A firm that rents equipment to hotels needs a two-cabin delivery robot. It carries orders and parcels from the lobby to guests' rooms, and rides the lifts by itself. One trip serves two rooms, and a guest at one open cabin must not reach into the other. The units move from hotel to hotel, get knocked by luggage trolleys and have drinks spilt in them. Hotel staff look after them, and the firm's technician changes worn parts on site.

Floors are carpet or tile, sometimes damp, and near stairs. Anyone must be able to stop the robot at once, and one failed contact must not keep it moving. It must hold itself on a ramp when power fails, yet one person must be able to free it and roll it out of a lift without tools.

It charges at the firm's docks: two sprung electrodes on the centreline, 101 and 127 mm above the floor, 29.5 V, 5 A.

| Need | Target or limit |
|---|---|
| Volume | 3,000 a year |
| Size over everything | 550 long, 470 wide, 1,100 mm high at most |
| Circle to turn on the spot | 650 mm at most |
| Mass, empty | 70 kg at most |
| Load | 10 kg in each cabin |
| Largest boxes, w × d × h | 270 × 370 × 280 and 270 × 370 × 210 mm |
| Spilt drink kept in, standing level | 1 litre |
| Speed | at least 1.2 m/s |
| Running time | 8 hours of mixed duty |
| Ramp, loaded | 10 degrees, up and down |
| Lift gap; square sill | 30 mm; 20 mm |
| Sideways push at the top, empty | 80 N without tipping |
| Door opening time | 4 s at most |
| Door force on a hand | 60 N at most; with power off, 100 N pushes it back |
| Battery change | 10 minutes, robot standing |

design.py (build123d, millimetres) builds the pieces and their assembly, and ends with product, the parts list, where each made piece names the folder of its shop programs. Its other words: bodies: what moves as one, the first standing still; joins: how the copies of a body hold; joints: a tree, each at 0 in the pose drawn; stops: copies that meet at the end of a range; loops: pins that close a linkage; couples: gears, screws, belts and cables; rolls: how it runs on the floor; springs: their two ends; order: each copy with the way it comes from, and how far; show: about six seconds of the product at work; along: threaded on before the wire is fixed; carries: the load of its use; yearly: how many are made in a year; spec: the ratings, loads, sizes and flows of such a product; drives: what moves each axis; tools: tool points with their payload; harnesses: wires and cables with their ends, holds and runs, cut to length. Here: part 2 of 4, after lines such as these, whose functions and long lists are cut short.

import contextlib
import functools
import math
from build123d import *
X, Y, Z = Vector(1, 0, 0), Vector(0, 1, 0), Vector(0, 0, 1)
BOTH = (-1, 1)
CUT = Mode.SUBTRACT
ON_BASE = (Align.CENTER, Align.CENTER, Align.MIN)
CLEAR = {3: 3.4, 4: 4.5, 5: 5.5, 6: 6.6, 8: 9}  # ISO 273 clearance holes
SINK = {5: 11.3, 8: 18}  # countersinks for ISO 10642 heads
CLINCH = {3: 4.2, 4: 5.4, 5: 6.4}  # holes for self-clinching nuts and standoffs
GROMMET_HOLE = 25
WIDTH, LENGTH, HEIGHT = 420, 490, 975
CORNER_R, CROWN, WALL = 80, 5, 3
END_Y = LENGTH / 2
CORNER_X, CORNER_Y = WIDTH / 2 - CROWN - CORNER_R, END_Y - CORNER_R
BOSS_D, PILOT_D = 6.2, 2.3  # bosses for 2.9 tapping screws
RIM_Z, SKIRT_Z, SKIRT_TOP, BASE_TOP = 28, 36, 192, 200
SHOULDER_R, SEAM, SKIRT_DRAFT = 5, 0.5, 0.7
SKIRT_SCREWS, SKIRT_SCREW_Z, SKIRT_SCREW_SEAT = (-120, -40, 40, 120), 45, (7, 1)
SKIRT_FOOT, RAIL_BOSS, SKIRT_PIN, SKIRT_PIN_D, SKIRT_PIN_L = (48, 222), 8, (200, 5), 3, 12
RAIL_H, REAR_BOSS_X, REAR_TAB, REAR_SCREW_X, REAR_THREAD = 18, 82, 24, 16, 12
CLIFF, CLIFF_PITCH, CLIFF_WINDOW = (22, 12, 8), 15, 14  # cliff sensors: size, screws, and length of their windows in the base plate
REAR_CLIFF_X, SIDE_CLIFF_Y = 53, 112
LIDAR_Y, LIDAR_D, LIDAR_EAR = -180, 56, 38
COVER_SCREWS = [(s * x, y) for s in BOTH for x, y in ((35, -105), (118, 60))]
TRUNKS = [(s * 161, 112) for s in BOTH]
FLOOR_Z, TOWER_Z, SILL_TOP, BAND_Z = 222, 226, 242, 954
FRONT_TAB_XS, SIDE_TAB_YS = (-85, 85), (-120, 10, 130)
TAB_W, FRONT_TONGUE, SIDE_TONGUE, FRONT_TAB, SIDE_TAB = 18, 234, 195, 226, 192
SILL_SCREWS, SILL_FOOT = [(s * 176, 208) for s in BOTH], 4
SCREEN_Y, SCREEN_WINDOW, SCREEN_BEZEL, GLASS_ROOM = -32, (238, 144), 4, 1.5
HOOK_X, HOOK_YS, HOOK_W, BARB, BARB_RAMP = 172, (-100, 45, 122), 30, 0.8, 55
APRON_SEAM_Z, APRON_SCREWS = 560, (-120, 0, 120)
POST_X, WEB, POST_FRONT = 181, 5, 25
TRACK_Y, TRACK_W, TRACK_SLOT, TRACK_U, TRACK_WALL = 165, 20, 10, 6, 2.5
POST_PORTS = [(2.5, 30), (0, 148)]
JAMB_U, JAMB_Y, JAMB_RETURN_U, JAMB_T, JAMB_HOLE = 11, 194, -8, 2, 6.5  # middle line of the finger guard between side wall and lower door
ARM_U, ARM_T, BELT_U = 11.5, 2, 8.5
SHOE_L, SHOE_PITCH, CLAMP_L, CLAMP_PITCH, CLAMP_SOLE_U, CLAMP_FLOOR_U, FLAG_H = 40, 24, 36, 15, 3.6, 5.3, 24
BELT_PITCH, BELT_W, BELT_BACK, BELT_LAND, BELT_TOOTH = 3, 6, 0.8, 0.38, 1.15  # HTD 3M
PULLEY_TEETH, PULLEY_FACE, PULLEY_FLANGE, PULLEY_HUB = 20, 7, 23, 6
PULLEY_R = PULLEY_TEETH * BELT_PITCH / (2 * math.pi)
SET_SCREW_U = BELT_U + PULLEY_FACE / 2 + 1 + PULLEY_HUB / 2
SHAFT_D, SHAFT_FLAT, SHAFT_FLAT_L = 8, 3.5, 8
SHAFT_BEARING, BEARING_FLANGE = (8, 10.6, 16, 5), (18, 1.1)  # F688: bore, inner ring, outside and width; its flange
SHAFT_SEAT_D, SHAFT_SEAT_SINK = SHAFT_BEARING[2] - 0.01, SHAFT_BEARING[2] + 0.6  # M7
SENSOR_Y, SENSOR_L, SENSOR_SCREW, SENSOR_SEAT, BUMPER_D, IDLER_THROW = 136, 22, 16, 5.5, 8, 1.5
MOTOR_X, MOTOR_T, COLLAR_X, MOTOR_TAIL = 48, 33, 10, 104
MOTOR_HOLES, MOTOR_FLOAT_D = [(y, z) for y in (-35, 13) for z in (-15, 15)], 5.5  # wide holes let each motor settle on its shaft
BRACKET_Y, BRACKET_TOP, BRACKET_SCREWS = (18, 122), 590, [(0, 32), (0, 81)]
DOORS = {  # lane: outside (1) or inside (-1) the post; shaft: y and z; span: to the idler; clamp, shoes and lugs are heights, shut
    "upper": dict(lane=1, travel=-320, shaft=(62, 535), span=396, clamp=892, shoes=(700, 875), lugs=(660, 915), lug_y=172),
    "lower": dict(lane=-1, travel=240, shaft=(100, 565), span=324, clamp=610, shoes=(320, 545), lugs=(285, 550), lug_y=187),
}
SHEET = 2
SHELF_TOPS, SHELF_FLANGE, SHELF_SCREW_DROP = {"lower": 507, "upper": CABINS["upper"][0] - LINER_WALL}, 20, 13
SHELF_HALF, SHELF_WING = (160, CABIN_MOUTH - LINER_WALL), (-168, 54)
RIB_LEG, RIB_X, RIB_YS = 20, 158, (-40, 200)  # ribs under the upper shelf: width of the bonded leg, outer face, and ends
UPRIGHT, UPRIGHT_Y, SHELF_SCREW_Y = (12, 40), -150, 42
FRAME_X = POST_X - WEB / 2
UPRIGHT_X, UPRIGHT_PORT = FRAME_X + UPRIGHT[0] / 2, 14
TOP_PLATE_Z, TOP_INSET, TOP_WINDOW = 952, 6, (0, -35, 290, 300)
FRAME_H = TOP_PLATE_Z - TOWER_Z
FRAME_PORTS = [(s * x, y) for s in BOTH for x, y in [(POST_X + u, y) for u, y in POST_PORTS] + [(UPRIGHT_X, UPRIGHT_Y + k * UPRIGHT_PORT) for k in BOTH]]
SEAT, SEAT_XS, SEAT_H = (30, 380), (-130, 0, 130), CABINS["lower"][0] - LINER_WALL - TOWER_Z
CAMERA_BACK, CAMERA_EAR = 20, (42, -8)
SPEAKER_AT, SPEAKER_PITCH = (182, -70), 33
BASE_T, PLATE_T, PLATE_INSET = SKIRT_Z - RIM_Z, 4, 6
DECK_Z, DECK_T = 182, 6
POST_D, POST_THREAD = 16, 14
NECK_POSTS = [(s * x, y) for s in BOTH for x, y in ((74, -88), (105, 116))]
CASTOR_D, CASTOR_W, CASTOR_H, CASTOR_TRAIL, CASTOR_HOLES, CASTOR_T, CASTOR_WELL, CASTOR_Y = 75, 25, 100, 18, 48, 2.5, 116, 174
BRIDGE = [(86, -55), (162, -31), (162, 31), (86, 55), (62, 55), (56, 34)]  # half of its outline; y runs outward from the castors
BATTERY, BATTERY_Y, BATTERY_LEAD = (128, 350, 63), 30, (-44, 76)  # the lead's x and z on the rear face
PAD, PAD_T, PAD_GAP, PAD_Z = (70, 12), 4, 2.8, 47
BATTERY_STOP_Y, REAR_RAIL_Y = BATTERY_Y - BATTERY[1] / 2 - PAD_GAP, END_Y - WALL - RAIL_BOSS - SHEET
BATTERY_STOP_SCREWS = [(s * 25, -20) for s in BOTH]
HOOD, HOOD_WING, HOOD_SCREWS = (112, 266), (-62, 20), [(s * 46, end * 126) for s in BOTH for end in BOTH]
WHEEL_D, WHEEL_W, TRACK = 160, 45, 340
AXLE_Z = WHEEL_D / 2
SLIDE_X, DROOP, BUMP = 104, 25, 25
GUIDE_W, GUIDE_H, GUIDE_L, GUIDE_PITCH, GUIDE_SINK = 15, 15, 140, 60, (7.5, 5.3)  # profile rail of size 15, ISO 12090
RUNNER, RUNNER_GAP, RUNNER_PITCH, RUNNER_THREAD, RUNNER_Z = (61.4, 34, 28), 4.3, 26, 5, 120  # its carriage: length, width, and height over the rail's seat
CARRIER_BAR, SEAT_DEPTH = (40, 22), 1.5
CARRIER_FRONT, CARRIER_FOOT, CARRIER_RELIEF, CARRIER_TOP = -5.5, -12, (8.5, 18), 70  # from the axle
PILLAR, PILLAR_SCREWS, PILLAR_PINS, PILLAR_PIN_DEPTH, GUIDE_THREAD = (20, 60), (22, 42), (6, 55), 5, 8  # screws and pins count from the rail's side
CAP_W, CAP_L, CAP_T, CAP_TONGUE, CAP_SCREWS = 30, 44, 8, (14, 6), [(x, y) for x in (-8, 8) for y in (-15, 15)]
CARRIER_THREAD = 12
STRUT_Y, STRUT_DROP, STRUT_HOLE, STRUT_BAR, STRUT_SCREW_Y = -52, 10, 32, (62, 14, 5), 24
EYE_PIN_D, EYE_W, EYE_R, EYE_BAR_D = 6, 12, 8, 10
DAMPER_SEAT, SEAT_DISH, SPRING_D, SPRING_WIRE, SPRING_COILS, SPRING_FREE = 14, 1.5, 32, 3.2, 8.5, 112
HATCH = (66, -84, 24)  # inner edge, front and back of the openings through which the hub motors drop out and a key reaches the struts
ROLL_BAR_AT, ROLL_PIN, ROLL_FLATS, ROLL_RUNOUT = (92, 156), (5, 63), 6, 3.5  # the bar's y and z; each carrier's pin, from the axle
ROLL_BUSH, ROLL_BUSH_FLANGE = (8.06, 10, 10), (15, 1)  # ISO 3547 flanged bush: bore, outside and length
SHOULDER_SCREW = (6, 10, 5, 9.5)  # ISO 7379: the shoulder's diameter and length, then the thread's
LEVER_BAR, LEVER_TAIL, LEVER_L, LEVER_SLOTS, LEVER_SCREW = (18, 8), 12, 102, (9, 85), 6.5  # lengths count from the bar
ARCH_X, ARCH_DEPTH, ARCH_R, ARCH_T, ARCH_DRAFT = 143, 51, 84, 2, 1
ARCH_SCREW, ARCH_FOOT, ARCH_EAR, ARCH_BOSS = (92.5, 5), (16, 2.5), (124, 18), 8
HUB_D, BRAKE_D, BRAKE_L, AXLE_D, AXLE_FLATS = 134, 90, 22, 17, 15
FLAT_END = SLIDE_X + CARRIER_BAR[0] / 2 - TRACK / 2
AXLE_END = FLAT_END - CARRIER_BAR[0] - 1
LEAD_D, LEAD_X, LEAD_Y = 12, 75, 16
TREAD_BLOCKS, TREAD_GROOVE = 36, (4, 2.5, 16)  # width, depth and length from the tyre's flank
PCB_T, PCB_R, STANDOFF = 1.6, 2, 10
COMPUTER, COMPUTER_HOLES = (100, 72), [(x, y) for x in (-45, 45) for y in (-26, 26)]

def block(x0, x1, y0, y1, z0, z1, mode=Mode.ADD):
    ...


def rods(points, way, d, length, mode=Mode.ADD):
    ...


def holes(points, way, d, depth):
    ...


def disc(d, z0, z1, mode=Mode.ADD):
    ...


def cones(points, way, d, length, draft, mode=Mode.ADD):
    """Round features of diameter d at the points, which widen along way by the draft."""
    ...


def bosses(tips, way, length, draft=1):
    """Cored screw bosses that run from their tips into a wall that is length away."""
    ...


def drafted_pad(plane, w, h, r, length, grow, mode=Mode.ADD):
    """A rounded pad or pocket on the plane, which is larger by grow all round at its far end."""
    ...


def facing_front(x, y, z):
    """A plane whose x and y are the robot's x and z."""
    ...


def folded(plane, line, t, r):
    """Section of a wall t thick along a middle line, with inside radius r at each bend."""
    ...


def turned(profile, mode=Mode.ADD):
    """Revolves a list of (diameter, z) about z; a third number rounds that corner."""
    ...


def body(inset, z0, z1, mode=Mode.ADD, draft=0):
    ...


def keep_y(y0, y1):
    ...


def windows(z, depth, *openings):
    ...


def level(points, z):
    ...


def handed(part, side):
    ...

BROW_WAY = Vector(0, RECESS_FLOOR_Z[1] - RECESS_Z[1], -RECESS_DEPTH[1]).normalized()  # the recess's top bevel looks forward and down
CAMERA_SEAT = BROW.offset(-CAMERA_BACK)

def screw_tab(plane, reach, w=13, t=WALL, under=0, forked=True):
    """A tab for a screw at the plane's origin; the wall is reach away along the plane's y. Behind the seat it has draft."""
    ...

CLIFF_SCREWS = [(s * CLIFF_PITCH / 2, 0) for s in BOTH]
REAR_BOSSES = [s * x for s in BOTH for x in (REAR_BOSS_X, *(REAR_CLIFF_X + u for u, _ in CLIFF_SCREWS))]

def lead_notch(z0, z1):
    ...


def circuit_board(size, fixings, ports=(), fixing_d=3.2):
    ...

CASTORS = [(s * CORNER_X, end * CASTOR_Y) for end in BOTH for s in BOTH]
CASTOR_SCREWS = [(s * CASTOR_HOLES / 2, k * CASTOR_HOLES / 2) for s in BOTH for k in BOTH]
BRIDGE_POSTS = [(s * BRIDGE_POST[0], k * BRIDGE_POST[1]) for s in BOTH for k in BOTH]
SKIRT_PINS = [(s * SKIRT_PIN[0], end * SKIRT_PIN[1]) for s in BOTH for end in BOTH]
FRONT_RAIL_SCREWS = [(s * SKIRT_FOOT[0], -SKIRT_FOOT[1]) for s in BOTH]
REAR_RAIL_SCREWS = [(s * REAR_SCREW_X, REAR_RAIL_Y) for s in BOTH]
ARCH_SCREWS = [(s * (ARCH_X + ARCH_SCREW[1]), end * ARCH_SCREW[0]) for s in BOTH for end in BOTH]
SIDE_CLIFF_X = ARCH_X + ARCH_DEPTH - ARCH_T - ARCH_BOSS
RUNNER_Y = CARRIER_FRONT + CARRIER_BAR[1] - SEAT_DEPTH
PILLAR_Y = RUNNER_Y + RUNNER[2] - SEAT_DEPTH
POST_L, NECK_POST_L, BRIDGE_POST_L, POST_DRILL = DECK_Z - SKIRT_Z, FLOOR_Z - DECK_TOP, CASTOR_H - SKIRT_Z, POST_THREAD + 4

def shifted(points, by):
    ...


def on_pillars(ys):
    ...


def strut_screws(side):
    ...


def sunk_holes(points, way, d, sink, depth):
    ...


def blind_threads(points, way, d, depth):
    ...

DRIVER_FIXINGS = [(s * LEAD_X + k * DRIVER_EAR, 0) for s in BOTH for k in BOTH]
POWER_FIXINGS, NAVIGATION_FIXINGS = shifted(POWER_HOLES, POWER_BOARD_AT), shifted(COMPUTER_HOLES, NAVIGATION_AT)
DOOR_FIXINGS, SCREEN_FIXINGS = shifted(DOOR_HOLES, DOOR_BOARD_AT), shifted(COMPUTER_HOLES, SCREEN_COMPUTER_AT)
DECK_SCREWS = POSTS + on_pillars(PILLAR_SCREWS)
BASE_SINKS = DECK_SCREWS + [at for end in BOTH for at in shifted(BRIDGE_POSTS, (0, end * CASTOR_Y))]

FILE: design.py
def make_base_plate(drilled=True):
    inner, front, back = HATCH
    with BuildPart() as plate:
        body(PLATE_INSET, 0, BASE_T)
        block(-REAR_TAB - 1, REAR_TAB + 1, REAR_RAIL_Y, LENGTH, 0, BASE_T, CUT)
        holes(level(CASTORS, 0), Z, CASTOR_WELL, BASE_T)
        for s in BOTH:
            windows(0, BASE_T, (s * TRACK / 2, 0, WHEEL_W + 5, 2 * ARCH_R), (s * (TRACK / 2 - BRAKE_L), 0, WHEEL_W + 11, BRAKE_D + 6),
                    (s * (inner + TRACK / 2) / 2, (front + back) / 2, TRACK / 2 - inner, back - front))
            windows(0, BASE_T, (s * REAR_CLIFF_X, REAR_RAIL_Y - CLIFF[2] / 2, CLIFF_WINDOW, CLIFF[2]), (s * (SIDE_CLIFF_X - CLIFF[2] / 2), SIDE_CLIFF_Y, CLIFF[2], CLIFF_WINDOW))
        lead_notch(0, BASE_T)
        holes(level(shifted(BATTERY_STOP_SCREWS, (0, BATTERY_STOP_Y)) + FRONT_RAIL_SCREWS + ARCH_SCREWS, 0), Z, 4, BASE_T)
        holes(level(SKIRT_PINS + on_pillars(PILLAR_PINS), 0), Z, SKIRT_PIN_D, BASE_T)
        if drilled:
            sunk_holes(level(BASE_SINKS, 0), Z, CLEAR[8], SINK[8], BASE_T)
            blind_threads(level(REAR_RAIL_SCREWS, BASE_T / 2), -Y, 4, REAR_THREAD)
    return plate.part


def make_castor_bridge():
    """A plate on four posts, between which the battery slides. Its outer edge is cut back for the leads."""
    with BuildPart() as bridge:
        with BuildSketch() as plan:
            Polygon(*BRIDGE, *[(-x, y) for x, y in BRIDGE[::-1]], align=None)
            fillet(plan.vertices(), 5)
        extrude(amount=BASE_T)
        holes(level(BRIDGE_POSTS, 0), Z, CLEAR[8], BASE_T)
        for s in BOTH:
            holes(level(shifted(CASTOR_SCREWS, (s * CORNER_X, 0)), 0), Z, 6, BASE_T)
        holes([(x, y - CASTOR_Y, 0) for x, y in HOOD_SCREWS if y > 0], Z, 4, BASE_T)
        holes(level(DRIVER_FIXINGS + shifted(POWER_FIXINGS + NAVIGATION_FIXINGS, (0, -CASTOR_Y)), 0), Z, 3, BASE_T)
    return bridge.part


GUIDE_SCREWS = [k * GUIDE_PITCH for k in (-1, 0, 1)]
RUNNER_SCREWS = [(s * RUNNER_PITCH / 2, k * RUNNER_PITCH / 2) for s in BOTH for k in BOTH]
GUIDE_SEAT, RUNNER_SEAT, AXLE_SLOT = GUIDE_W + 0.1, RUNNER[1] + 0.1, AXLE_D + 0.1
BUSH_SEATS = {s: (s * PILLAR[0] / 2, ROLL_BAR_AT[0] - PILLAR_Y, ROLL_BAR_AT[1] - SKIRT_Z) for s in BOTH}


def make_pillar():
    """Stands on two pins between base plate and deck, and carries a wheel's rail in a groove of its face, y = 0."""
    w, l = PILLAR
    with BuildPart() as pillar:
        block(-w / 2, w / 2, 0, l, 0, POST_L)
        block(-GUIDE_SEAT / 2, GUIDE_SEAT / 2, 0, SEAT_DEPTH, 0, POST_L, CUT)
        blind_threads([(0, SEAT_DEPTH, POST_L / 2 + z) for z in GUIDE_SCREWS], Y, 4, GUIDE_THREAD)
        for z, way in ((0, Z), (POST_L, -Z)):
            blind_threads([(0, y, z) for y in PILLAR_SCREWS], way, 8, POST_THREAD)
        sunk_holes([(0, y, 0) for y in PILLAR_PINS], Z, SKIRT_PIN_D, SKIRT_PIN_D + 1, PILLAR_PIN_DEPTH)
        for s, at in BUSH_SEATS.items():
            sunk_holes([at], -X * s, ROLL_BUSH[1], ROLL_BUSH[1] + 1, w)
    return pillar.part


FORK_W, FORK_END = EYE_W + 0.2, STRUT_Y + STRUT_SCREW_Y


def carrier_section():
    """In y and z from the axle: an upright for the carriage, a foot for the axle, and an arm for the strut."""
    back, half, (heel, knee) = CARRIER_FRONT + CARRIER_BAR[1], CAP_L / 2, CARRIER_RELIEF
    with BuildSketch() as section:
        Polygon((half, CARRIER_FOOT), (half, heel), (RUNNER_Y, heel), (RUNNER_Y, knee), (back, knee), (back, CARRIER_TOP), (CARRIER_FRONT, CARRIER_TOP), (CARRIER_FRONT, knee),
                (-half, heel), (STRUT_Y + SPRING_D / 2 + 2, -1), (STRUT_Y, EYE_R - STRUT_DROP - 1), (STRUT_Y, CARRIER_FOOT), align=None)
        fillet(section.vertices().sort_by_distance((CARRIER_FRONT, knee))[0], 5)
        with Locations((STRUT_Y, -STRUT_DROP)):
            Circle(EYE_R)
    return section.sketch


def make_wheel_carrier():
    """Joins a hub motor's axle, which runs along x through the origin, to the rail's carriage. The axle's bed is open downward."""
    w, t = CARRIER_BAR
    with BuildPart() as carrier:
        extrude(Plane.YZ * carrier_section(), w / 2, both=True)
        block(-w, w, -AXLE_SLOT / 2, AXLE_SLOT / 2, CARRIER_FOOT, AXLE_FLATS / 2, CUT)
        block(-RUNNER_SEAT / 2, RUNNER_SEAT / 2, RUNNER_Y, CAP_L, CARRIER_RELIEF[1], CARRIER_TOP, CUT)
        with BuildSketch():  # the fork is long enough to pass a key to the strut's rear screw
            SlotCenterPoint((0, 2 * STRUT_Y), (0, FORK_END), FORK_W)
        extrude(amount=CARRIER_TOP, both=True, mode=CUT)
        holes([(-w / 2, STRUT_Y, -STRUT_DROP)], X, EYE_PIN_D, w)
        blind_threads(level(CAP_SCREWS, CARRIER_FOOT), Z, 6, CARRIER_THREAD)
        holes([(x, CARRIER_FRONT, RUNNER_Z - AXLE_Z + z) for x, z in RUNNER_SCREWS], Y, CLEAR[4], t)
        for s in BOTH:
            blind_threads([(s * w / 2, *ROLL_PIN)], -X * s, SHOULDER_SCREW[2], CARRIER_THREAD)
    return carrier.part


def clamp_section():
    """Its tongue bears on the axle's lower flat, at y = 0."""
    with BuildSketch() as section:
        Rectangle(*CAP_TONGUE, align=(Align.CENTER, Align.MIN))
        with Locations((0, CAP_TONGUE[1])):
            Rectangle(CAP_L, CAP_T, align=(Align.CENTER, Align.MIN))
        fillet(section.vertices(), 1)
    return section.sketch


def make_axle_clamp():
    with BuildPart() as clamp:
        extrude(Plane.YZ * clamp_section(), CAP_W / 2, both=True)
        holes(level(CAP_SCREWS, CAP_TONGUE[1]), Z, CLEAR[6], CAP_T)
    return clamp.part


LEVER_X = SLIDE_X + CARRIER_BAR[0] / 2 + SHOULDER_SCREW[1] / 2
ROLL_BAR_HALF, ROLL_FLAT_X = LEVER_X + LEVER_BAR[1] / 2 + 1, LEVER_X - LEVER_BAR[1] / 2
LEVER_FORKS = [(-LEVER_TAIL, LEVER_SLOTS[0], ROLL_FLATS + 0.1), (LEVER_L, LEVER_SLOTS[1], SHOULDER_SCREW[0] + 0.1)]  # mouth, middle of the round end, width


def make_anti_roll_bar():
    """A torsion spring of bar that is sold quenched and tempered; its flats run out in a radius."""
    cut_l, cut_h = 3 * SHAFT_D, SHAFT_D
    with BuildPart() as bar:
        rods([(-ROLL_BAR_HALF, 0, 0)], X, SHAFT_D, 2 * ROLL_BAR_HALF)
        chamfer(bar.edges().filter_by(GeomType.CIRCLE), 0.4)
        with BuildSketch(Plane.XZ):
            with GridLocations(2 * (ROLL_FLAT_X - ROLL_RUNOUT) + cut_l, ROLL_FLATS + cut_h, 2, 2):
                RectangleRounded(cut_l, cut_h, ROLL_RUNOUT)
        extrude(amount=SHAFT_D, both=True, mode=CUT)
    return bar.part


def make_anti_roll_lever():
    """A screw draws the fork at its short end shut on the bar's flats, about z; the fork at its long end runs on the carrier's shoulder screw."""
    w, t = LEVER_BAR
    with BuildPart() as lever:
        with BuildSketch():
            with Locations((-LEVER_TAIL, 0)):
                Rectangle(LEVER_TAIL + LEVER_L, w, align=(Align.MIN, Align.CENTER))
            for mouth, middle, wide in LEVER_FORKS:
                SlotCenterPoint((mouth, 0), (middle, 0), wide, mode=CUT)
        extrude(amount=t / 2, both=True)
        holes([(-LEVER_SCREW, 0, 0)], Y, CLEAR[4], w)
        holes([(-LEVER_SCREW, 0, 0)], -Y, 4, w)
    return lever.part


def arch_room(r, z0, z1, mode=Mode.ADD):
    """A vault of radius r at z = 0 over the axle at full bump, which widens outward by the draft."""
    sections = []
    for z in (z0, z1):
        with BuildSketch(Plane.XY.offset(z)) as section:
            SlotCenterToCenter(2 * (AXLE_Z + BUMP - SKIRT_Z), 2 * (r + z * math.tan(math.radians(ARCH_DRAFT))), rotation=90)
        sections.append(section.sketch)
    loft(sections, ruled=True, mode=mode)


def under_arch(mode=Mode.ADD):
    """All that lies below the arch, whose underside has draft beyond the screws' seats."""
    with BuildSketch(Plane.YZ) as section:
        Polygon((-WIDTH, 0), (0, 0), (0, ARCH_SCREW[1] + 7), (0.4, ARCH_DEPTH), (-WIDTH, ARCH_DEPTH), align=None)
    extrude(section.sketch, LENGTH, both=True, mode=mode)


def make_wheel_arch():
    """Leads a tyre's spray back to the floor. It stands on y = 0 and opens to +z; with an ear for a cliff sensor at each end, it fits both sides."""
    (screw_x, screw_z), ear = ARCH_SCREW, ARCH_DEPTH - ARCH_T
    with BuildPart() as arch:
        arch_room(ARCH_R + ARCH_T, 0, ARCH_DEPTH)
        block(-ARCH_EAR[0], ARCH_EAR[0], 0, ARCH_EAR[1], ear, ARCH_DEPTH)
        for s in BOTH:
            screw_tab(Plane((s * screw_x, 0, screw_z), -X, Y), ear - screw_z, *ARCH_FOOT)
            bosses(level(shifted(CLIFF_SCREWS, (s * SIDE_CLIFF_Y, SKIRT_SCREW_Z - SKIRT_Z)), ear - ARCH_BOSS), Z, ARCH_BOSS)
        arch_room(ARCH_R, ARCH_T, ARCH_DEPTH, CUT)
        arch_room(BRAKE_D / 2 + 2, 0, ARCH_T, CUT)
        under_arch(CUT)
    return arch.part


EYE_GRIP, CLIP = CARRIER_BAR[0] + 0.3, (5, 11, 0.7)  # DIN 6799: groove, outside, thickness
PIN_PLAY, PIN_HEAD, PIN_TAIL = 0.1, 2, 3.5


def pin_profile(d=EYE_PIN_D, grip=EYE_GRIP):
    (groove, _, clip), shank, end = CLIP, d - PIN_PLAY, grip + PIN_TAIL
    return [(0, -PIN_HEAD), (d + 4, -PIN_HEAD), (d + 4, 0), (shank, 0), (shank, grip), (groove, grip), (groove, grip + clip + 0.1), (shank, grip + clip + 0.1), (shank, end - 0.7), (shank - 1.4, end), (0, end)]


def make_damper_pin():
    with BuildPart() as pin:
        turned(pin_profile())
    return pin.part


EYE_Z = AXLE_Z - STRUT_DROP
DAMPER_L = DECK_Z - EYE_Z
SPRING_L = DAMPER_L - 2 * DAMPER_SEAT
SPRING_FOOT = DAMPER_SEAT + SPRING_L


def make_suspension_spring():
    """A coil of 5.3 N/mm. With the wheel's weight its tyre carries 192 N on the level, 60 N at full droop and 323 N at full bump."""
    with BuildPart() as spring:
        disc(SPRING_D, 0, SPRING_L)
        disc(SPRING_D - 2 * SPRING_WIRE, 0, SPRING_L, CUT)
    return spring.part


def blind_post(length):
    with BuildPart() as post:
        disc(POST_D, 0, length)
        chamfer(post.edges().filter_by(GeomType.CIRCLE), 0.5)
        for z, way in ((0, Z), (length, -Z)):
            blind_threads([(0, 0, z)], way, 8, POST_THREAD)
    return post.part


def make_post():
    return blind_post(POST_L)


def make_bridge_post():
    return blind_post(BRIDGE_POST_L)


def make_neck_post():
    with BuildPart() as post:
        disc(POST_D, 0, NECK_POST_L)
        chamfer(post.edges().filter_by(GeomType.CIRCLE), 0.5)
        disc(8, 0, NECK_POST_L, CUT)
    return post.part


def make_deck():
    with BuildPart() as deck:
        with BuildSketch() as plan:
            half = [(50, LIDAR_Y - 20), (140, -75), (140, 130)]
            Polygon(*half, *[(-x, y) for x, y in half[::-1]], align=None)
            fillet(plan.vertices(), 10)
        extrude(amount=DECK_T)
        windows(0, DECK_T, (0, LIDAR_Y, LIDAR_D + 4, 110), (0, 20, 100, 130))
        holes(level(DECK_SCREWS + NECK_POSTS, 0), Z, CLEAR[8], DECK_T)
        for s in BOTH:
            holes([(s * SLIDE_X, STRUT_Y, 0)], Z, STRUT_HOLE, DECK_T)
            holes(level(strut_screws(s), 0), Z, 6, DECK_T)
        holes(level(COVER_SCREWS, 0), Z, 4, DECK_T)
        holes([(s * LIDAR_EAR, LIDAR_Y, 0) for s in BOTH], Z, 3, DECK_T)
    return deck.part


def make_battery_hood():
    """Lies on both bridges, and keeps the loom off the battery; its wings hold the motor cables."""
    with BuildPart() as hood:
        with BuildSketch():
            RectangleRounded(*HOOD, 5)
            with Locations((0, HOOD_WING[0])):
                RectangleRounded(2 * LEAD_X + 14, HOOD_WING[1], 3)
        extrude(amount=SHEET)
        holes(level(HOOD_SCREWS, 0), Z, CLEAR[4], SHEET)
    return hood.part


def make_battery_stop():
    """An angle ahead of the battery; its face is y = 0."""
    t, toe = PLATE_T, BATTERY_STOP_SCREWS[0][1] - 8
    with BuildPart() as stop:
        extrude(folded(Plane.YZ, [(toe, t / 2), (-t / 2, t / 2), (-t / 2, -toe)], t, t), PAD[0] / 2 + 5, both=True)
        holes(level(BATTERY_STOP_SCREWS, 0), Z, CLEAR[4], t)
    return stop.part


def make_battery_pad():
    with BuildPart() as pad:
        with BuildSketch():
            RectangleRounded(*PAD, 3)
        extrude(amount=PAD_T)
    return pad.part


def make_front_rail():
    """Ties the front skirt to the base plate; its outer face is y = 0."""
    t, reach = SHEET, END_Y - WALL - SKIRT_FOOT[1]
    with BuildPart() as rail:
        block(-CORNER_X, CORNER_X, 0, t, 2 * t, RAIL_H)
        for s in BOTH:
            extrude(folded(Plane.YZ.offset(s * SKIRT_FOOT[0]), [(t / 2, 10), (t / 2, t / 2), (reach + 8, t / 2)], t, t), 12, both=True)
            holes([(s * SKIRT_FOOT[0], reach, 0)], Z, CLEAR[4], t)
        holes([(x, 0, SKIRT_SCREW_Z - SKIRT_Z) for x in SKIRT_SCREWS], Y, CLINCH[3], t)
    return rail.part


def make_rear_rail():
    """Ties the rear skirt to the base plate's edge, and shuts the battery in. Its y runs up from the plate's underside."""
    with BuildPart() as rail:
        with BuildSketch() as shape:
            Rectangle(2 * REAR_TAB, RAIL_H, align=(Align.CENTER, Align.MIN))
            with Locations((0, BASE_T + SEAM)):
                Rectangle(2 * (REAR_BOSS_X + 6), RAIL_H, align=(Align.CENTER, Align.MIN))
            fillet([v for v in shape.vertices() if abs(v.X) > REAR_TAB + 1], 3)
        extrude(amount=SHEET)
        holes([(x, BASE_T / 2, 0) for x, _ in REAR_RAIL_SCREWS], Z, CLEAR[4], SHEET)
        holes([(x, SKIRT_SCREW_Z - RIM_Z, 0) for x in REAR_BOSSES], Z, CLEAR[3], SHEET)
    return rail.part


# ---------------------------------------------------------------- tower frame and door drives

SPEAKERS = [(s * SPEAKER_AT[0], SPEAKER_AT[1]) for s in BOTH]
TAB_SCREWS = [(x, -FRONT_TAB) for x in FRONT_TAB_XS] + [(s * SIDE_TAB, y) for s in BOTH for y in SIDE_TAB_YS]
CAMERA_SCREWS = [(s * CAMERA_EAR[0], CAMERA_EAR[1]) for s in BOTH]
SPEAKER_SCREWS = [(s * SPEAKER_PITCH / 2, s * SPEAKER_PITCH / 2) for s in BOTH]


def make_tower_floor():
    with BuildPart() as floor:
        body(4, 0, PLATE_T)
        holes(level(TRUNKS, 0), Z, GROMMET_HOLE, PLATE_T)
        holes(level(NECK_POSTS, 0), Z, CLEAR[8], PLATE_T)
        holes(level(FRAME_PORTS, 0), Z, CLEAR[5], PLATE_T)
        holes(level(SILL_SCREWS, 0), Z, 4, PLATE_T)
        for at in SPEAKERS:
            holes(level(shifted(SPEAKER_SCREWS, at), 0), Z, 3, PLATE_T)
            windows(0, PLATE_T, *[(at[0], at[1] + y, 24, 5) for y in (-9, 0, 9)])
        with Locations(*[(x, -FRONT_TONGUE, 0) for x in FRONT_TAB_XS], *[Location((s * SIDE_TONGUE, y, 0), (0, 0, 90)) for s in BOTH for y in SIDE_TAB_YS]):
            Box(TAB_W + 1, 4, 2 * PLATE_T, mode=CUT)
    return floor.part


def make_cabin_seat():
    with BuildPart() as seat:
        with BuildSketch():
            RectangleRounded(*SEAT, 4)
        extrude(amount=SEAT_H)
    return seat.part


def make_shelf():
    """One under the upper cabin and one under the bay; its top is z = 0."""
    t, x, y = SHEET, FRAME_X - SHEET / 2, SHELF_HALF[1] - SHEET / 2
    with BuildPart() as shelf:
        extrude(folded(Plane.YZ, [(-y, -SHELF_FLANGE), (-y, -t / 2), (y, -t / 2), (y, -SHELF_FLANGE)], t, t), SHELF_HALF[0], both=True)
        extrude(folded(facing_front(0, SHELF_WING[0], 0), [(-x, -SHELF_FLANGE), (-x, -t / 2), (x, -t / 2), (x, -SHELF_FLANGE)], t, t), SHELF_WING[1] - SHELF_WING[0], dir=Y)
        holes([(-FRAME_X, at, -SHELF_SCREW_DROP) for at in (UPRIGHT_Y, SHELF_SCREW_Y)], X, CLINCH[4], 2 * FRAME_X)
        holes([(at, SHELF_HALF[1], -SHELF_SCREW_DROP) for at in APRON_SCREWS], -Y, CLINCH[4], t)
        holes(level(BRACKET_SCREWS, 0), -Z, CLINCH[4], t)
        holes(level(DOOR_FIXINGS + SCREEN_FIXINGS, 0), -Z, CLINCH[3], t)
    return shelf.part


def make_shelf_rib():
    """An angle that is bonded under the upper shelf, as deep as the shelf's flanges. Its top is z = 0, and its outer face x = 0."""
    t = SHEET
    with BuildPart() as rib:
        extrude(folded(facing_front(0, 0, 0), [(-RIB_LEG, -t / 2), (-t / 2, -t / 2), (-t / 2, t - SHELF_FLANGE)], t, t), (RIB_YS[1] - RIB_YS[0]) / 2, both=True)
    return rib.part


def make_top_plate():
    t, middle = SHEET, CAMERA_SEAT.offset(-SHEET / 2)
    tip = middle.from_local_coords((0, CAMERA_EAR[1] - 5, 0)) - Z * TOP_PLATE_Z
    knee = tip + middle.y_dir * ((t / 2 - tip.Z) / middle.y_dir.Z)
    with BuildPart() as plate:
        body(TOP_INSET, 0, t)
        keep_y(-LENGTH, TRACK_Y + TRACK_W / 2 + TRACK_WALL)
        block(-CAMERA_EAR[0] - 10, CAMERA_EAR[0] + 10, -LENGTH, knee.Y + 10, 0, t, CUT)
        extrude(folded(Plane.YZ, [(tip.Y, tip.Z), (knee.Y, t / 2), (knee.Y + 15, t / 2)], t, t), CAMERA_EAR[0] + 6, both=True)  # the depth camera's bracket
        holes([CAMERA_SEAT.from_local_coords(at) - Z * TOP_PLATE_Z for at in CAMERA_SCREWS], -BROW_WAY, CLINCH[3], t)
        windows(0, t, TOP_WINDOW, (146, SCREEN_Y, 40, 40))  # the notch passes the display cable
        holes(level(FRAME_PORTS, 0), Z, CLEAR[5], t)
        holes(level(TAB_SCREWS, 0), Z, CLINCH[4], t)
        with Locations(*[(s * (HOOK_X - 2), y, 0) for s in BOTH for y in HOOK_YS]):
            Box(4, HOOK_W + 1, 2 * t, mode=CUT)
    return plate.part


PORT_CORE, PORT_THREAD, PORT_DRILL = 4.2, 14, 17


def upright_section():
    with BuildSketch() as section:
        RectangleRounded(*UPRIGHT, 1.5)
        RectangleRounded(UPRIGHT[0] - 6, 2 * UPRIGHT_PORT - 11, 1, mode=CUT)
        with GridLocations(0, 2 * UPRIGHT_PORT, 1, 2):
            Circle(PORT_CORE / 2, mode=CUT)
    return section.sketch


def tapped_ports(ports):
    for z, way in ((0, Z), (FRAME_H, -Z)):
        holes(level(ports, z), way, 5, PORT_THREAD)
        holes(level(ports, z), way, PORT_CORE, PORT_DRILL)


SHELF_SCREW_ZS = [top - SHELF_SCREW_DROP for top in SHELF_TOPS.values()]


def make_upright():
    with BuildPart() as upright:
        extrude(upright_section(), FRAME_H)
        tapped_ports([(0, s * UPRIGHT_PORT) for s in BOTH])
        holes([(-UPRIGHT[0], 0, z - TOWER_Z) for z in SHELF_SCREW_ZS], X, CLEAR[4], 2 * UPRIGHT[0])
    return upright.part


def post_section():
    """A web with a door track on each side, two screw ports, and a jamb that passes between the two doors' arms."""
    root, back = TRACK_U + TRACK_WALL - JAMB_T / 2, TRACK_Y + TRACK_W / 2
    jamb = folded(Plane.XY, [(root, back), (root, back + 4), (JAMB_U, back + 8), (JAMB_U, JAMB_Y), (JAMB_RETURN_U, JAMB_Y)], JAMB_T, 0.5)
    with BuildSketch() as section:
        with Locations((0, POST_FRONT)):
            Rectangle(WEB, TRACK_Y - POST_FRONT, align=(Align.CENTER, Align.MIN))
        with Locations(*POST_PORTS):
            Rectangle(2 * WEB, 2 * WEB)
        with Locations((0, TRACK_Y)):
            RectangleRounded(2 * (TRACK_U + TRACK_WALL), TRACK_W + 2 * TRACK_WALL, 1.5)
            with GridLocations(WEB / 2 + TRACK_U, 0, 2, 1):
                Rectangle(TRACK_U - WEB / 2, TRACK_W, mode=CUT)
            with GridLocations(2 * TRACK_U + TRACK_WALL, 0, 2, 1):
                Rectangle(TRACK_WALL, TRACK_SLOT, mode=CUT)
        add(jamb)
    return section.sketch


def bumper_zs(door):
    """Where the lowest and the highest shoe end their travel."""
    reach = (SHOE_L + BUMPER_D) / 2
    return door["shoes"][0] + min(door["travel"], 0) - reach, door["shoes"][1] + max(door["travel"], 0) + reach


def sensor_zs(door):
    return door["clamp"], door["clamp"] + door["travel"]


def post_holes(side):
    """y and z of the holes in a door post's web, by diameter. The right post has the upper door's end switches, the left the lower's."""
    sensed = DOORS["upper" if side > 0 else "lower"]
    return {3: [(TRACK_Y, z) for door in DOORS.values() for z in bumper_zs(door)] + [(SENSOR_Y, z - SENSOR_SCREW) for z in sensor_zs(sensed)],
            CLEAR[4]: [(SHELF_SCREW_Y, z) for z in SHELF_SCREW_ZS], CLINCH[5]: shifted(map(idler_at, DOORS.values()), (IDLER_THROW, 0))}


def idler_at(door):
    return door["shaft"][0], door["shaft"][1] + door["span"]


JAMB_HOLES = [(JAMB_U + JAMB_T / 2, DOORS["lower"]["lug_y"], z - TOWER_Z) for z in DOORS["lower"]["lugs"]]  # the lower door's screws pass here


def door_post(side):
    with BuildPart() as post:
        extrude(post_section(), FRAME_H)
        tapped_ports(POST_PORTS)
        for d, places in post_holes(side).items():
            holes([(-WEB / 2, y, z - TOWER_Z) for y, z in places], X, d, WEB)
        for door in DOORS.values():
            (y, z), out = door["shaft"], X * door["lane"]
            sunk_holes([out * WEB / 2 + (0, y, z - TOWER_Z)], -out, SHAFT_SEAT_D, SHAFT_SEAT_SINK, WEB)
        holes(JAMB_HOLES, -X, JAMB_HOLE, 2 * JAMB_T)
    return handed(post.part, side)


def make_right_post():
    return door_post(1)


def make_left_post():
    return door_post(-1)

def make_motor_bracket():
    t, x, floor = SHEET, MOTOR_X + SHEET / 2, SHELF_TOPS["lower"]
    with BuildPart() as bracket:
        extrude(folded(facing_front(0, BRACKET_Y[0], 0), [(-x, BRACKET_TOP - floor), (-x, t / 2), (x, t / 2), (x, BRACKET_TOP - floor)], t, t), BRACKET_Y[1] - BRACKET_Y[0], dir=Y)
        holes(level(BRACKET_SCREWS, 0), Z, CLEAR[4], t)
        for door in DOORS.values():
            y, z = door["shaft"]
            holes([(-2 * x, y, z - floor)], X, 14, 4 * x)
            holes([(0, y + u, z + v - floor) for u, v in MOTOR_HOLES], X * door["lane"], MOTOR_FLOAT_D, 2 * x)
    return bracket.part


def shaft_half(door):
    return POST_X + (SET_SCREW_U + PULLEY_HUB / 2 if door["lane"] > 0 else WEB / 2 + 0.5)


def shaft_flats(door):
    return [s * (POST_X + door["lane"] * SET_SCREW_U) for s in BOTH] + [door["lane"] * COLLAR_X]


def cross_shaft(door):
    with BuildPart() as shaft:
        rods([(-shaft_half(door), 0, 0)], X, SHAFT_D, 2 * shaft_half(door))
        chamfer(shaft.edges().filter_by(GeomType.CIRCLE), 0.4)
        for x in shaft_flats(door):
            block(x - SHAFT_FLAT_L / 2, x + SHAFT_FLAT_L / 2, -SHAFT_D, SHAFT_D, SHAFT_FLAT, SHAFT_D, CUT)
    return shaft.part


def make_upper_shaft():
    return cross_shaft(DOORS["upper"])


def make_lower_shaft():
    return cross_shaft(DOORS["lower"])


def clamp_at(door):
    return door["shaft"][0] + PULLEY_R, door["clamp"]


def carriage_screws(door):
    return [(TRACK_Y, z + s * SHOE_PITCH / 2) for z in door["shoes"] for s in BOTH] + shifted([(s * CLAMP_PITCH / 2, 0) for s in BOTH], clamp_at(door))


def door_arm(door):
    """Joins two shoes, the belt clamp and the door's lugs. Its x and y are the robot's y and z from the track at the clamp's height."""
    origin, front = (-TRACK_Y, -door["clamp"]), clamp_at(door)[0] - CLAMP_PITCH / 2 - 6
    back, low, high = door["lug_y"] + 7, door["lugs"][0] - 12, max(door["lugs"][1], door["clamp"]) + 12
    with BuildPart() as arm:
        with BuildSketch() as shape:
            for y, z0, z1 in ((TRACK_Y - 12, low, high), (front, door["clamp"] - FLAG_H / 2, door["clamp"] + FLAG_H / 2)):
                with Locations(*shifted([(y, z0)], origin)):
                    Rectangle(back - y, z1 - z0, align=Align.MIN)
            fillet(shape.vertices(), 3)
        extrude(amount=ARM_T / 2, both=True)
        holes(level(shifted(carriage_screws(door), origin), -ARM_T), Z, CLEAR[3], 2 * ARM_T)
        holes(level(shifted([(door["lug_y"], z) for z in door["lugs"]], origin), -ARM_T), Z, CLINCH[3], 2 * ARM_T)
    return arm.part


def make_upper_arm():
    return door_arm(DOORS["upper"])


def make_lower_arm():
    return door_arm(DOORS["lower"])


SHOE_PLAY, SHOE_SIDE_PLAY = 0.25, 0.45


def make_shoe():
    """Its z is the distance from the middle of the post's web."""
    sole, top = WEB / 2 + SHOE_SIDE_PLAY, TRACK_U - SHOE_SIDE_PLAY
    with BuildPart() as shoe:
        with BuildSketch(Plane.XY.offset(sole)):
            RectangleRounded(TRACK_W - 2 * SHOE_PLAY, SHOE_L, 3)
        extrude(amount=top - sole)
        tips = [(0, s * SHOE_PITCH / 2, ARM_U) for s in BOTH]
        cones(tips, -Z, BOSS_D + 0.6, ARM_U - top, 1)
        drafted_pad(Plane.XY.offset(top), 2, SHOE_PITCH, 0.5, ARM_U - top, -0.15)
        holes(tips, -Z, PILOT_D, ARM_U)
    return shoe.part


def belt_teeth(count):
    """The toothed side of a straight belt: (along, outside the pitch line)."""
    return [((k + 0.5) * BELT_PITCH + u, -BELT_LAND - deep) for k in range(count) for u, deep in ((-1, 0), (-0.5, BELT_TOOTH), (0.5, BELT_TOOTH), (1, 0))]


def make_belt_clamp():
    """Two jaws on a sole; the belt's ends are pressed in between them, along y, six teeth of each to -x, and the arm closes them."""
    back, high = BELT_BACK + 0.1, ARM_U - CLAMP_FLOOR_U
    with BuildPart() as clamp:
        with BuildSketch(Plane.XY.offset(CLAMP_SOLE_U)):
            RectangleRounded(CLAMP_PITCH + 8, CLAMP_L, 2)
        extrude(amount=CLAMP_FLOOR_U - CLAMP_SOLE_U)
        with BuildSketch(Plane.XY.offset(CLAMP_FLOOR_U)):
            Polygon((-3.2, -CLAMP_L / 2), (-BELT_LAND, -CLAMP_L / 2), *[(x, y - CLAMP_L / 2) for y, x in belt_teeth(CLAMP_L // BELT_PITCH)], (-BELT_LAND, CLAMP_L / 2), (-3.2, CLAMP_L / 2), align=None)
        extrude(amount=high)
        with BuildSketch(facing_front(back, 0, CLAMP_FLOOR_U)):  # the smooth jaw, with a lead-in
            Polygon((0, 0), (2, 0), (1.9, high), (0.7, high), (0.1, high - 1), align=None)
        extrude(amount=CLAMP_L / 2, both=True)
        tips = [(s * CLAMP_PITCH / 2, 0, ARM_U) for s in BOTH]
        cones(tips, -Z, BOSS_D, high, 1)
        holes(tips, -Z, PILOT_D, ARM_U)
    return clamp.part


# ---------------------------------------------------------------- standard parts

HEADS = {"ISO7380": {3: (5.7, 1.65, 2), 4: (7.6, 2.2, 2.5), 5: (9.5, 2.75, 3), 6: (10.5, 3.3, 4), 8: (14, 4.4, 5)}, "ISO4762": {4: (7, 4, 3), 6: (10, 6, 5)},
         "ISO10642": {5: (11.2, 3.1, 3), 8: (17.92, 4.96, 5)}, "ISO4026": {4: (4, 0, 2)}}


def hex_socket(across, top, depth):
    with BuildSketch(Plane.XY.offset(top)) as socket:
        RegularPolygon(across / 2, 6, major_radius=False)
    extrude(socket.sketch, -depth, mode=CUT)


def make_screw(standard, d, length):
    across, high, key = HEADS[standard][d]
    head = {"ISO7380": [(d, 0), (across, 0), (across, 0.15 * high), (0.85 * across, 0.55 * high), (0.5 * across, high), (0, high)],
            "ISO4762": [(d, 0), (across, 0), (across, 0.9 * high), (0.9 * across, high), (0, high)],
            "ISO10642": [(d, -high), (across, 0), (0, 0)], "ISO4026": [(d, 0), (0, 0)]}[standard]
    with BuildPart() as screw:
        turned([(0, -length), (0.8 * d, -length), (d, 0.1 * d - length), *head])
        hex_socket(key, head[-1][1], 0.35 * d)
    return screw.part


def make_flange_screw():
    with BuildPart() as screw:
        add(make_screw("ISO7380", 4, 8))
        disc(9.4, 0, 0.8)
    return screw.part


def make_low_head_screw():
    with BuildPart() as screw:
        turned([(0, -10), (2, -10), (3, -9), (3, 0), (6, 0), (6, 1), (5.4, 1.3), (0, 1.3)])
        hex_socket(2, 1.3, 1.1)
    return screw.part


def make_tapping_screw(length):
    with BuildPart() as screw:
        turned([(0, -length), (0.6, -length), (2.9, 2.3 - length), (2.9, 0), (5.5, 0), (5.5, 1.4), (3.6, 2.4), (0, 2.4)])
        block(-1.4, 1.4, -0.35, 0.35, 1, 3, CUT)
        block(-0.35, 0.35, -1.4, 1.4, 1, 3, CUT)
    return screw.part


def make_shoulder_screw():
    d, length, thread_d, thread_l = SHOULDER_SCREW
    with BuildPart() as screw:
        turned([(0, -thread_l), (thread_d - 1, -thread_l), (thread_d, 0.5 - thread_l), (thread_d, 0), (d, 0), (d, length), (10, length), (10, length + 4.5, 0.4), (0, length + 4.5)])
        hex_socket(3, length + 4.5, 2.4)
    return screw.part


def make_flanged_bush():
    (bore, outside, length), (flange, t) = ROLL_BUSH, ROLL_BUSH_FLANGE
    with BuildPart() as bush:
        turned([(bore, t - length), (outside - 0.8, t - length), (outside, t + 0.8 - length), (outside, 0), (flange, 0), (flange, t), (bore, t)])
    return bush.part


def make_ring(bore, outside, width):
    with BuildPart() as ring:
        disc(outside, 0, width)
        disc(bore, 0, width, CUT)
    return ring.part


def make_inner_ring():
    return make_ring(*SHAFT_BEARING[:2], SHAFT_BEARING[3])


def make_outer_ring():
    _, inner, outside, width = SHAFT_BEARING
    with BuildPart() as ring:
        disc(outside, 0, width)
        disc(BEARING_FLANGE[0], width - BEARING_FLANGE[1], width)
        disc(inner + 0.1, 0, width, CUT)
    return ring.part


def make_clinch_nut(d):
    across, high = {3: (6.3, 1.5), 4: (7.9, 2), 5: (8.7, 2)}[d]
    with BuildPart() as nut:
        turned([(d, -0.9), (CLINCH[d], -0.9), (CLINCH[d], 0), (across, 0), (across, high), (d, high)])
    return nut.part


def make_spring_pin():
    with BuildPart() as pin:
        disc(SKIRT_PIN_D, -SKIRT_PIN_L, 0)
        chamfer(pin.edges().filter_by(GeomType.CIRCLE), 0.6, 0.3)
        disc(SKIRT_PIN_D - 1.2, -SKIRT_PIN_L, 0, CUT)
        block(-0.18, 0.18, -SKIRT_PIN_D, 0, -SKIRT_PIN_L, 0, CUT)
    return pin.part


def make_grommet(panel):
    bore, flange, under = GROMMET_HOLE - 6, GROMMET_HOLE + 6, GROMMET_HOLE + 3
    with BuildPart() as grommet:
        turned([(bore, -2, 1), (under, -2, 1), (under, 0), (GROMMET_HOLE, 0), (GROMMET_HOLE, panel), (flange, panel), (flange, panel + 2, 1), (bore, panel + 2, 1)])
    return grommet.part


def make_standoff():
    with BuildPart() as standoff:
        with BuildSketch():
            RegularPolygon(2.75, 6, major_radius=False)
        extrude(amount=STANDOFF)
        disc(3, -4, 0)
        disc(3, STANDOFF - 7, STANDOFF, CUT)
    return standoff.part


def make_clip(groove, outside, thick):
    with BuildPart() as clip:
        add(make_ring(groove, outside, thick))
        block(0, outside, -0.4 * groove, 0.4 * groove, 0, thick, CUT)
    return clip.part


def make_bumper():
    with BuildPart() as bumper:
        disc(BUMPER_D, 0, 6)
        fillet(bumper.edges().sort_by(Axis.Z)[-1], 1)
        disc(3, -4.5, 0)
    return bumper.part


MOUNT_H = 3.5


def make_tie_mount():
    """The cable runs along x over the bridge."""
    with BuildPart() as mount:
        block(-6, 6, -6, 6, 0, 1)
        block(-3.5, 3.5, -2.5, 2.5, 1, MOUNT_H)
        block(-1.8, 1.8, -3, 3, 1, MOUNT_H - 1, CUT)
    return mount.part


# ---------------------------------------------------------------- bought units

def make_stator():
    """What stands still of a hub motor: axle, wound stack, and the brake with its hand release, which points to +x."""
    face = -WHEEL_W / 2 - SEAM
    with BuildPart() as stator:
        disc(AXLE_D, AXLE_END, WHEEL_W / 2 - 4)
        for s in BOTH:
            block(-AXLE_D, AXLE_D, s * AXLE_FLATS / 2, s * AXLE_D, AXLE_END, FLAT_END, CUT)
        disc(AXLE_D + 7, FLAT_END, face)
        disc(BRAKE_D, face - BRAKE_L, face)
        rods([(BRAKE_D / 2 - 1, 0, face - BRAKE_L / 2)], X, 6, 38)
        disc(HUB_D - 21, -14, 14)
    return stator.part


def make_hub():
    with BuildPart() as hub:
        Cylinder(HUB_D / 2, WHEEL_W)
        disc(HUB_D - 20, -14.1, 14.1, CUT)
        disc(AXLE_D + 0.06, -WHEEL_W, WHEEL_W / 2 - 3, CUT)
    return hub.part


def make_tyre():
    """Solid rubber, vulcanised on the hub, with three grooves round it; staggered blocks on its shoulders catch the edge of a sill."""
    wide, deep, long = TREAD_GROOVE
    with BuildPart() as tyre:
        Cylinder(WHEEL_D / 2, WHEEL_W)
        fillet(tyre.edges().filter_by(GeomType.CIRCLE), 3)
        Cylinder(HUB_D / 2, WHEEL_W, mode=CUT)
        for z in (-11, 0, 11):
            turned([(WHEEL_D + 1, z - 2), (WHEEL_D + 1, z + 2), (WHEEL_D - 2, z + 0.5), (WHEEL_D - 2, z - 0.5)], CUT)
        for s in BOTH:
            with Locations((0, 0, s * WHEEL_W / 2)), PolarLocations(WHEEL_D / 2, TREAD_BLOCKS, s * 90 / TREAD_BLOCKS):
                Box(2 * deep, wide, 2 * long, mode=CUT)
    return tyre.part


def make_motor_lead():
    """The elbow boot on the axle's end; it points to -x."""
    r = AXLE_END - (LEAD_X - TRACK / 2)
    with BuildPart() as lead:
        with BuildLine(Plane.XZ):
            FilletPolyline((0, AXLE_END), (0, AXLE_END - r), (-LEAD_Y, AXLE_END - r), radius=r - 1)
        with BuildSketch(Plane.XY.offset(AXLE_END)):
            Circle(LEAD_D / 2)
        sweep()
    return lead.part


def guide_bar(length, play, mode=Mode.ADD):
    """The rail's waisted section along x, grown by the play."""
    w, waist = GUIDE_W / 2 + play, GUIDE_W / 2 - 2 + play
    half = [(w, 0), (w, 6.8), (waist, 8.7), (waist, 10.2), (w, 12), (w, GUIDE_H + play)]
    with BuildSketch(Plane.YZ) as section:
        Polygon(*half, *[(-y, z) for y, z in half[::-1]], align=None)
    extrude(section.sketch, length / 2, both=True, mode=mode)


def make_guide_rail():
    with BuildPart() as rail:
        guide_bar(GUIDE_L, 0)
        with Locations(*[(x, 0, GUIDE_H) for x in GUIDE_SCREWS]):
            CounterBoreHole(CLEAR[4] / 2, GUIDE_SINK[0] / 2, GUIDE_SINK[1])
    return rail.part


def make_guide_carriage():
    l, w, h = RUNNER
    with BuildPart() as carriage:
        block(11 - l / 2, l / 2 - 11, -w / 2, w / 2, RUNNER_GAP, h)
        chamfer(carriage.edges().filter_by(Axis.X).group_by(Axis.Z)[-1], 0.5)
        block(-l / 2, l / 2, 0.5 - w / 2, w / 2 - 0.5, RUNNER_GAP, h - 1.2)  # end caps with wipers
        guide_bar(l, 0.03, CUT)
        holes(level(RUNNER_SCREWS, h), -Z, 4, RUNNER_THREAD)
    return carriage.part


def make_damper_bar():
    """The pin of the top eye, pressed flat at both ends, which lie on z = 0."""
    l, w, t = STRUT_BAR
    with BuildPart() as bar:
        Cylinder(EYE_BAR_D / 2, 2 * EYE_W + 4, rotation=(0, 90, 0))
        for s in BOTH:
            block(s * (EYE_W + 0.1), s * l / 2, -w / 2, w / 2, 0, t)
            holes([(s * STRUT_SCREW_Y, 0, 0)], Z, CLEAR[6], t)
    return bar.part


def make_damper_body():
    """The top eye is at the origin, and z runs to the low eye."""
    gland = 14 + DROOP + BUMP
    with BuildPart() as tube:
        turned([(0, 0), (12, 0), (12, 8.5), (20, 8.5), (20, DAMPER_SEAT - 4), (SPRING_D, DAMPER_SEAT - 4), (SPRING_D, DAMPER_SEAT), (22, DAMPER_SEAT), (22, gland + 5), (6.06, gland + 5), (6.06, gland), (16, gland), (16, 9.5), (0, 9.5)])
        Cylinder(7.5, 2 * EYE_W, rotation=(0, 90, 0))
        holes([(-EYE_W, 0, 0)], X, EYE_BAR_D + 0.06, 2 * EYE_W)
    return tube.part


def make_damper_rod():
    piston, buffer, seat = 14 + BUMP, 19 + 2 * BUMP + DROOP, SPRING_FOOT
    with BuildPart() as rod:
        turned([(0, piston - 4), (15.9, piston - 4), (15.9, piston), (6, piston), (6, buffer), (14, buffer), (20, seat - 2), (10, seat - 2), (10, seat + 2), (18, seat + 2), (18, seat + 2 + SEAT_DISH), (10, seat + 5), (10, DAMPER_L), (0, DAMPER_L)])
        rods([(-EYE_W / 2, 0, DAMPER_L)], X, 14, EYE_W)
        holes([(-EYE_W, 0, DAMPER_L)], X, EYE_PIN_D, 2 * EYE_W)
    return rod.part


def make_spring_seat():
    """Slotted, so that it slips onto the rod behind the spring, and dished, so that the rod's collar then keeps it there."""
    with BuildPart() as seat:
        disc(SPRING_D, 0, 2 + SEAT_DISH)
        disc(18.1, 2, 2 + SEAT_DISH, CUT)
        disc(10, 0, 2, CUT)
        block(-5, 5, 0, SPRING_D, 0, 2 + SEAT_DISH, CUT)
    return seat.part


CASTOR_AXLE, CASTOR_CROWN = (0, CASTOR_TRAIL, CASTOR_D / 2 - CASTOR_H), -11.5


def make_castor_plate():
    with BuildPart() as plate:
        with BuildSketch():
            RectangleRounded(CASTOR_HOLES + 12, CASTOR_HOLES + 12, 6)
        extrude(amount=-CASTOR_T)
        turned([(0, -CASTOR_T), (36, -CASTOR_T), (46, -6.9), (10, -6.9), (10, -14.1), (15, -14.1), (10, -16.5), (0, -16.5)])  # upper race and king pin
        holes(level(CASTOR_SCREWS, 0), -Z, CLEAR[6], CASTOR_T)
    return plate.part


def make_castor_fork():
    inside = CASTOR_W + 3
    with BuildPart() as fork:
        with BuildSketch(Plane.YZ):
            with Locations(CASTOR_AXLE[1:]):
                Circle(10)
            Polygon((-23, CASTOR_CROWN), (-23, -20), (CASTOR_TRAIL - 7, CASTOR_AXLE[2] - 7), (CASTOR_TRAIL + 9.8, CASTOR_AXLE[2]), (23, CASTOR_CROWN), align=None)
        extrude(amount=inside, both=True)
        x, z = (inside + CASTOR_T) / 2, CASTOR_CROWN - CASTOR_T / 2
        extrude(folded(Plane.XZ, [(-x, -CASTOR_H), (-x, z), (x, z), (x, -CASTOR_H)], CASTOR_T, 3), CASTOR_D, both=True, mode=Mode.INTERSECT)
        disc(48, CASTOR_CROWN - 0.5, -7)
        disc(10.1, -20, 0, CUT)
        with Locations(Location(CASTOR_AXLE, (0, 90, 0))):
            Cylinder(6.5, inside + 2 * CASTOR_T + 3)
            Cylinder(6.5, inside, mode=CUT)
            Cylinder(4, inside)
    return fork.part


def make_castor_wheel():
    with BuildPart() as wheel:
        Cylinder(CASTOR_D / 2, CASTOR_W)
        fillet(wheel.edges().filter_by(GeomType.CIRCLE), 5)
        Cylinder(27, CASTOR_W, mode=CUT)
        Cylinder(27, 12)
        Cylinder(9, CASTOR_W + 2.7)
        Cylinder(4.05, 2 * CASTOR_W, mode=CUT)
    return wheel.part


def make_battery():
    """Its handle looks to +y."""
    l, reach = BATTERY[1], REAR_RAIL_Y - PAD_GAP - BATTERY_Y
    with BuildPart() as pack:
        Box(*BATTERY, align=ON_BASE)
        fillet(pack.edges(), 4)
        with BuildSketch(Plane((0, l / 2, PAD_Z - SKIRT_Z))):
            RectangleRounded(PAD[0] + 12, 2 * reach - l, 6)
            RectangleRounded(PAD[0], 2 * reach - l - 12, 3, mode=CUT)
        extrude(amount=PAD[1] / 2, both=True)
    return pack.part


def make_door_motor():
    """The shaft runs along x through the origin, and the motor lies at -y. Both faces have tapped holes."""
    with BuildPart() as case:
        block(-MOTOR_T / 2, MOTOR_T / 2, -40, 18, -20, 20)
        fillet(case.edges().filter_by(Axis.X), 3)
        rods([(0, -40, 0)], -Y, 31.5, 52)
        rods([(0, -92, 0)], -Y, 28, MOTOR_TAIL - 92)  # encoder cap
        holes([(-MOTOR_T, 0, 0)], X, 12.06, 2 * MOTOR_T)
        holes([(-4.1, 0, 0)], X, 26, 8.2)
        for s in BOTH:
            holes([(s * MOTOR_T / 2, y, z) for y, z in MOTOR_HOLES], -X * s, 4, 8)
    return case.part


def make_motor_output():
    """The worm wheel's hollow shaft, with its collar at -x."""
    collar = COLLAR_X - MOTOR_X + MOTOR_T / 2
    with BuildPart() as output:
        rods([(collar, 0, 0)], X, 12, MOTOR_T / 2 - collar)
        rods([(-4, 0, 0)], X, 25, 8)
        rods([(collar - 4, 0, 0)], X, 18, 8)
        holes([(-MOTOR_T, 0, 0)], X, SHAFT_D, 2 * MOTOR_T)
        holes([(collar, 0, 0)], Z, 4, 10)
    return output.part


def toothed_wheel():
    """Teeth and flanges of a pulley, about z = 0."""
    with BuildPart() as wheel:
        with BuildSketch():
            Circle(PULLEY_R - BELT_LAND)
            with PolarLocations(PULLEY_R - BELT_LAND - 0.25, PULLEY_TEETH, 180 / PULLEY_TEETH):
                Circle(1.08, mode=CUT)
        extrude(amount=PULLEY_FACE / 2, both=True)
        for z in (-PULLEY_FACE / 2 - 1, PULLEY_FACE / 2):
            disc(PULLEY_FLANGE, z, z + 1)
    return wheel.part


def make_pulley():
    with BuildPart() as pulley:
        add(toothed_wheel())
        disc(18, PULLEY_FACE / 2 + 1, PULLEY_FACE / 2 + 1 + PULLEY_HUB)
        disc(SHAFT_BEARING[1] - 0.2, WEB / 2 + BEARING_FLANGE[1] - BELT_U, 0)  # bears on the inner ring, and so keeps the bearing in its seat
        disc(SHAFT_D, -PULLEY_FACE, 2 * PULLEY_FACE, CUT)
        holes([(0, 0, SET_SCREW_U - BELT_U)], X, 4, 10)
    return pulley.part


IDLER_END = PULLEY_FACE / 2 + 3.3


def make_idler():
    with BuildPart() as idler:
        add(toothed_wheel())
        Cylinder(6.2, 2 * PULLEY_FACE, mode=CUT)
        Cylinder(7.03, 4.1, mode=CUT)
    return idler.part


def make_idler_sleeve():
    """An eccentric: turned by its hexagon, it tensions the belt, and its screw then locks it. The bore lies off toward +y."""
    with BuildPart() as sleeve:
        disc(12, WEB / 2 - BELT_U, IDLER_END)
        Cylinder(7, 4)
        with BuildSketch(Plane.XY.offset(IDLER_END)):
            RegularPolygon(8, 6, major_radius=False)
        extrude(amount=-2)
        sunk_holes([(0, IDLER_THROW, IDLER_END)], -Z, 5.1, SINK[5], 4 * PULLEY_FACE)
    return sleeve.part


def make_belt(span):
    """Round a pulley at the origin and one at x = span."""
    half = span + math.pi * PULLEY_R

    def point(s, out):
        turn = max(s - span, 0) / PULLEY_R
        return min(s, span) + (PULLEY_R + out) * math.sin(turn), -(PULLEY_R + out) * math.cos(turn)

    teeth = [point(s, out) for s, out in belt_teeth(round(half / BELT_PITCH))]
    with BuildPart() as belt:
        with BuildSketch(Plane.XY.offset(-BELT_W / 2)):
            with Locations((span / 2, 0)):
                SlotCenterToCenter(span, 2 * (PULLEY_R + BELT_BACK))
            Polygon(*teeth, *[(span - x, -y) for x, y in teeth], align=None, mode=CUT)
        extrude(amount=BELT_W)
    return belt.part


def make_end_switch():
    """Senses at the origin; its lead leaves at -y."""
    with BuildPart() as switch:
        block(-6, 6, -SENSOR_L, 6, 0, 7)
        holes([(0, -SENSOR_SCREW, 0)], Z, 3.2, 7)
        holes([(0, -SENSOR_SCREW, SENSOR_SEAT)], Z, 6.5, 7)
    return switch.part


SOCKET_SIZES = {"JST XH 4": (12.4, 5.8, 7), "JST PH 2": (6, 4.6, 6), "JST PH 4": (10, 4.6, 6), "JST PH 5": (12, 4.6, 6), "JST PH 6": (14, 4.6, 6), "DF13 2x10": (17, 5, 4.5), "U.FL": (2.6, 2.6, 1.2),
                "MR60": (20, 9, 10), "Micro-Fit 2x5": (18, 8, 10), "XT30": (11, 6, 8)}
SINK_TOP, FAN_SCREWS = 16, [(-16, -16), (16, 16)]


def make_computer(sockets):
    with BuildPart() as board:
        add(circuit_board(COMPUTER, COMPUTER_HOLES))
        block(-12, 12, -12, 12, PCB_T, 4)
        for kind, x, y in sockets.values():
            with Locations((x, y, PCB_T)):
                Box(*SOCKET_SIZES[kind], align=ON_BASE)
    return board.part


def make_heat_sink():
    with BuildPart() as sink:
        block(-30, 30, -20, 20, 4, SINK_TOP)
        for y in range(-10, 11, 4):
            block(-30, 30, y - 1.3, y + 1.3, 7, SINK_TOP, CUT)
        holes(level(FAN_SCREWS, SINK_TOP), -Z, 3, 8)
    return sink.part


def make_fan():
    with BuildPart() as fan:
        with BuildSketch():
            RectangleRounded(40, 40, 3)
            Circle(19, mode=CUT)
            Circle(10)
        extrude(amount=10)
        block(-19.5, 19.5, -1, 1, 0, 1.5)
        with PolarLocations(13.5, 7), Locations(Location((0, 0, 6), (40, 0, 0))):
            Box(9, 7, 0.8)
        holes(level(FAN_SCREWS, 0), Z, CLEAR[3], 10)
    return fan.part


def make_fan_guard():
    with BuildPart() as guard:
        with BuildSketch():
            RectangleRounded(40, 40, 3)
            for r in (18, 13, 8):
                Circle(r, mode=CUT)
                Circle(r - 3.5)
            Rectangle(38, 1.5)
            Rectangle(1.5, 38)
        extrude(amount=1)
        holes(level(FAN_SCREWS, 0), Z, CLEAR[3], 1)
    return guard.part
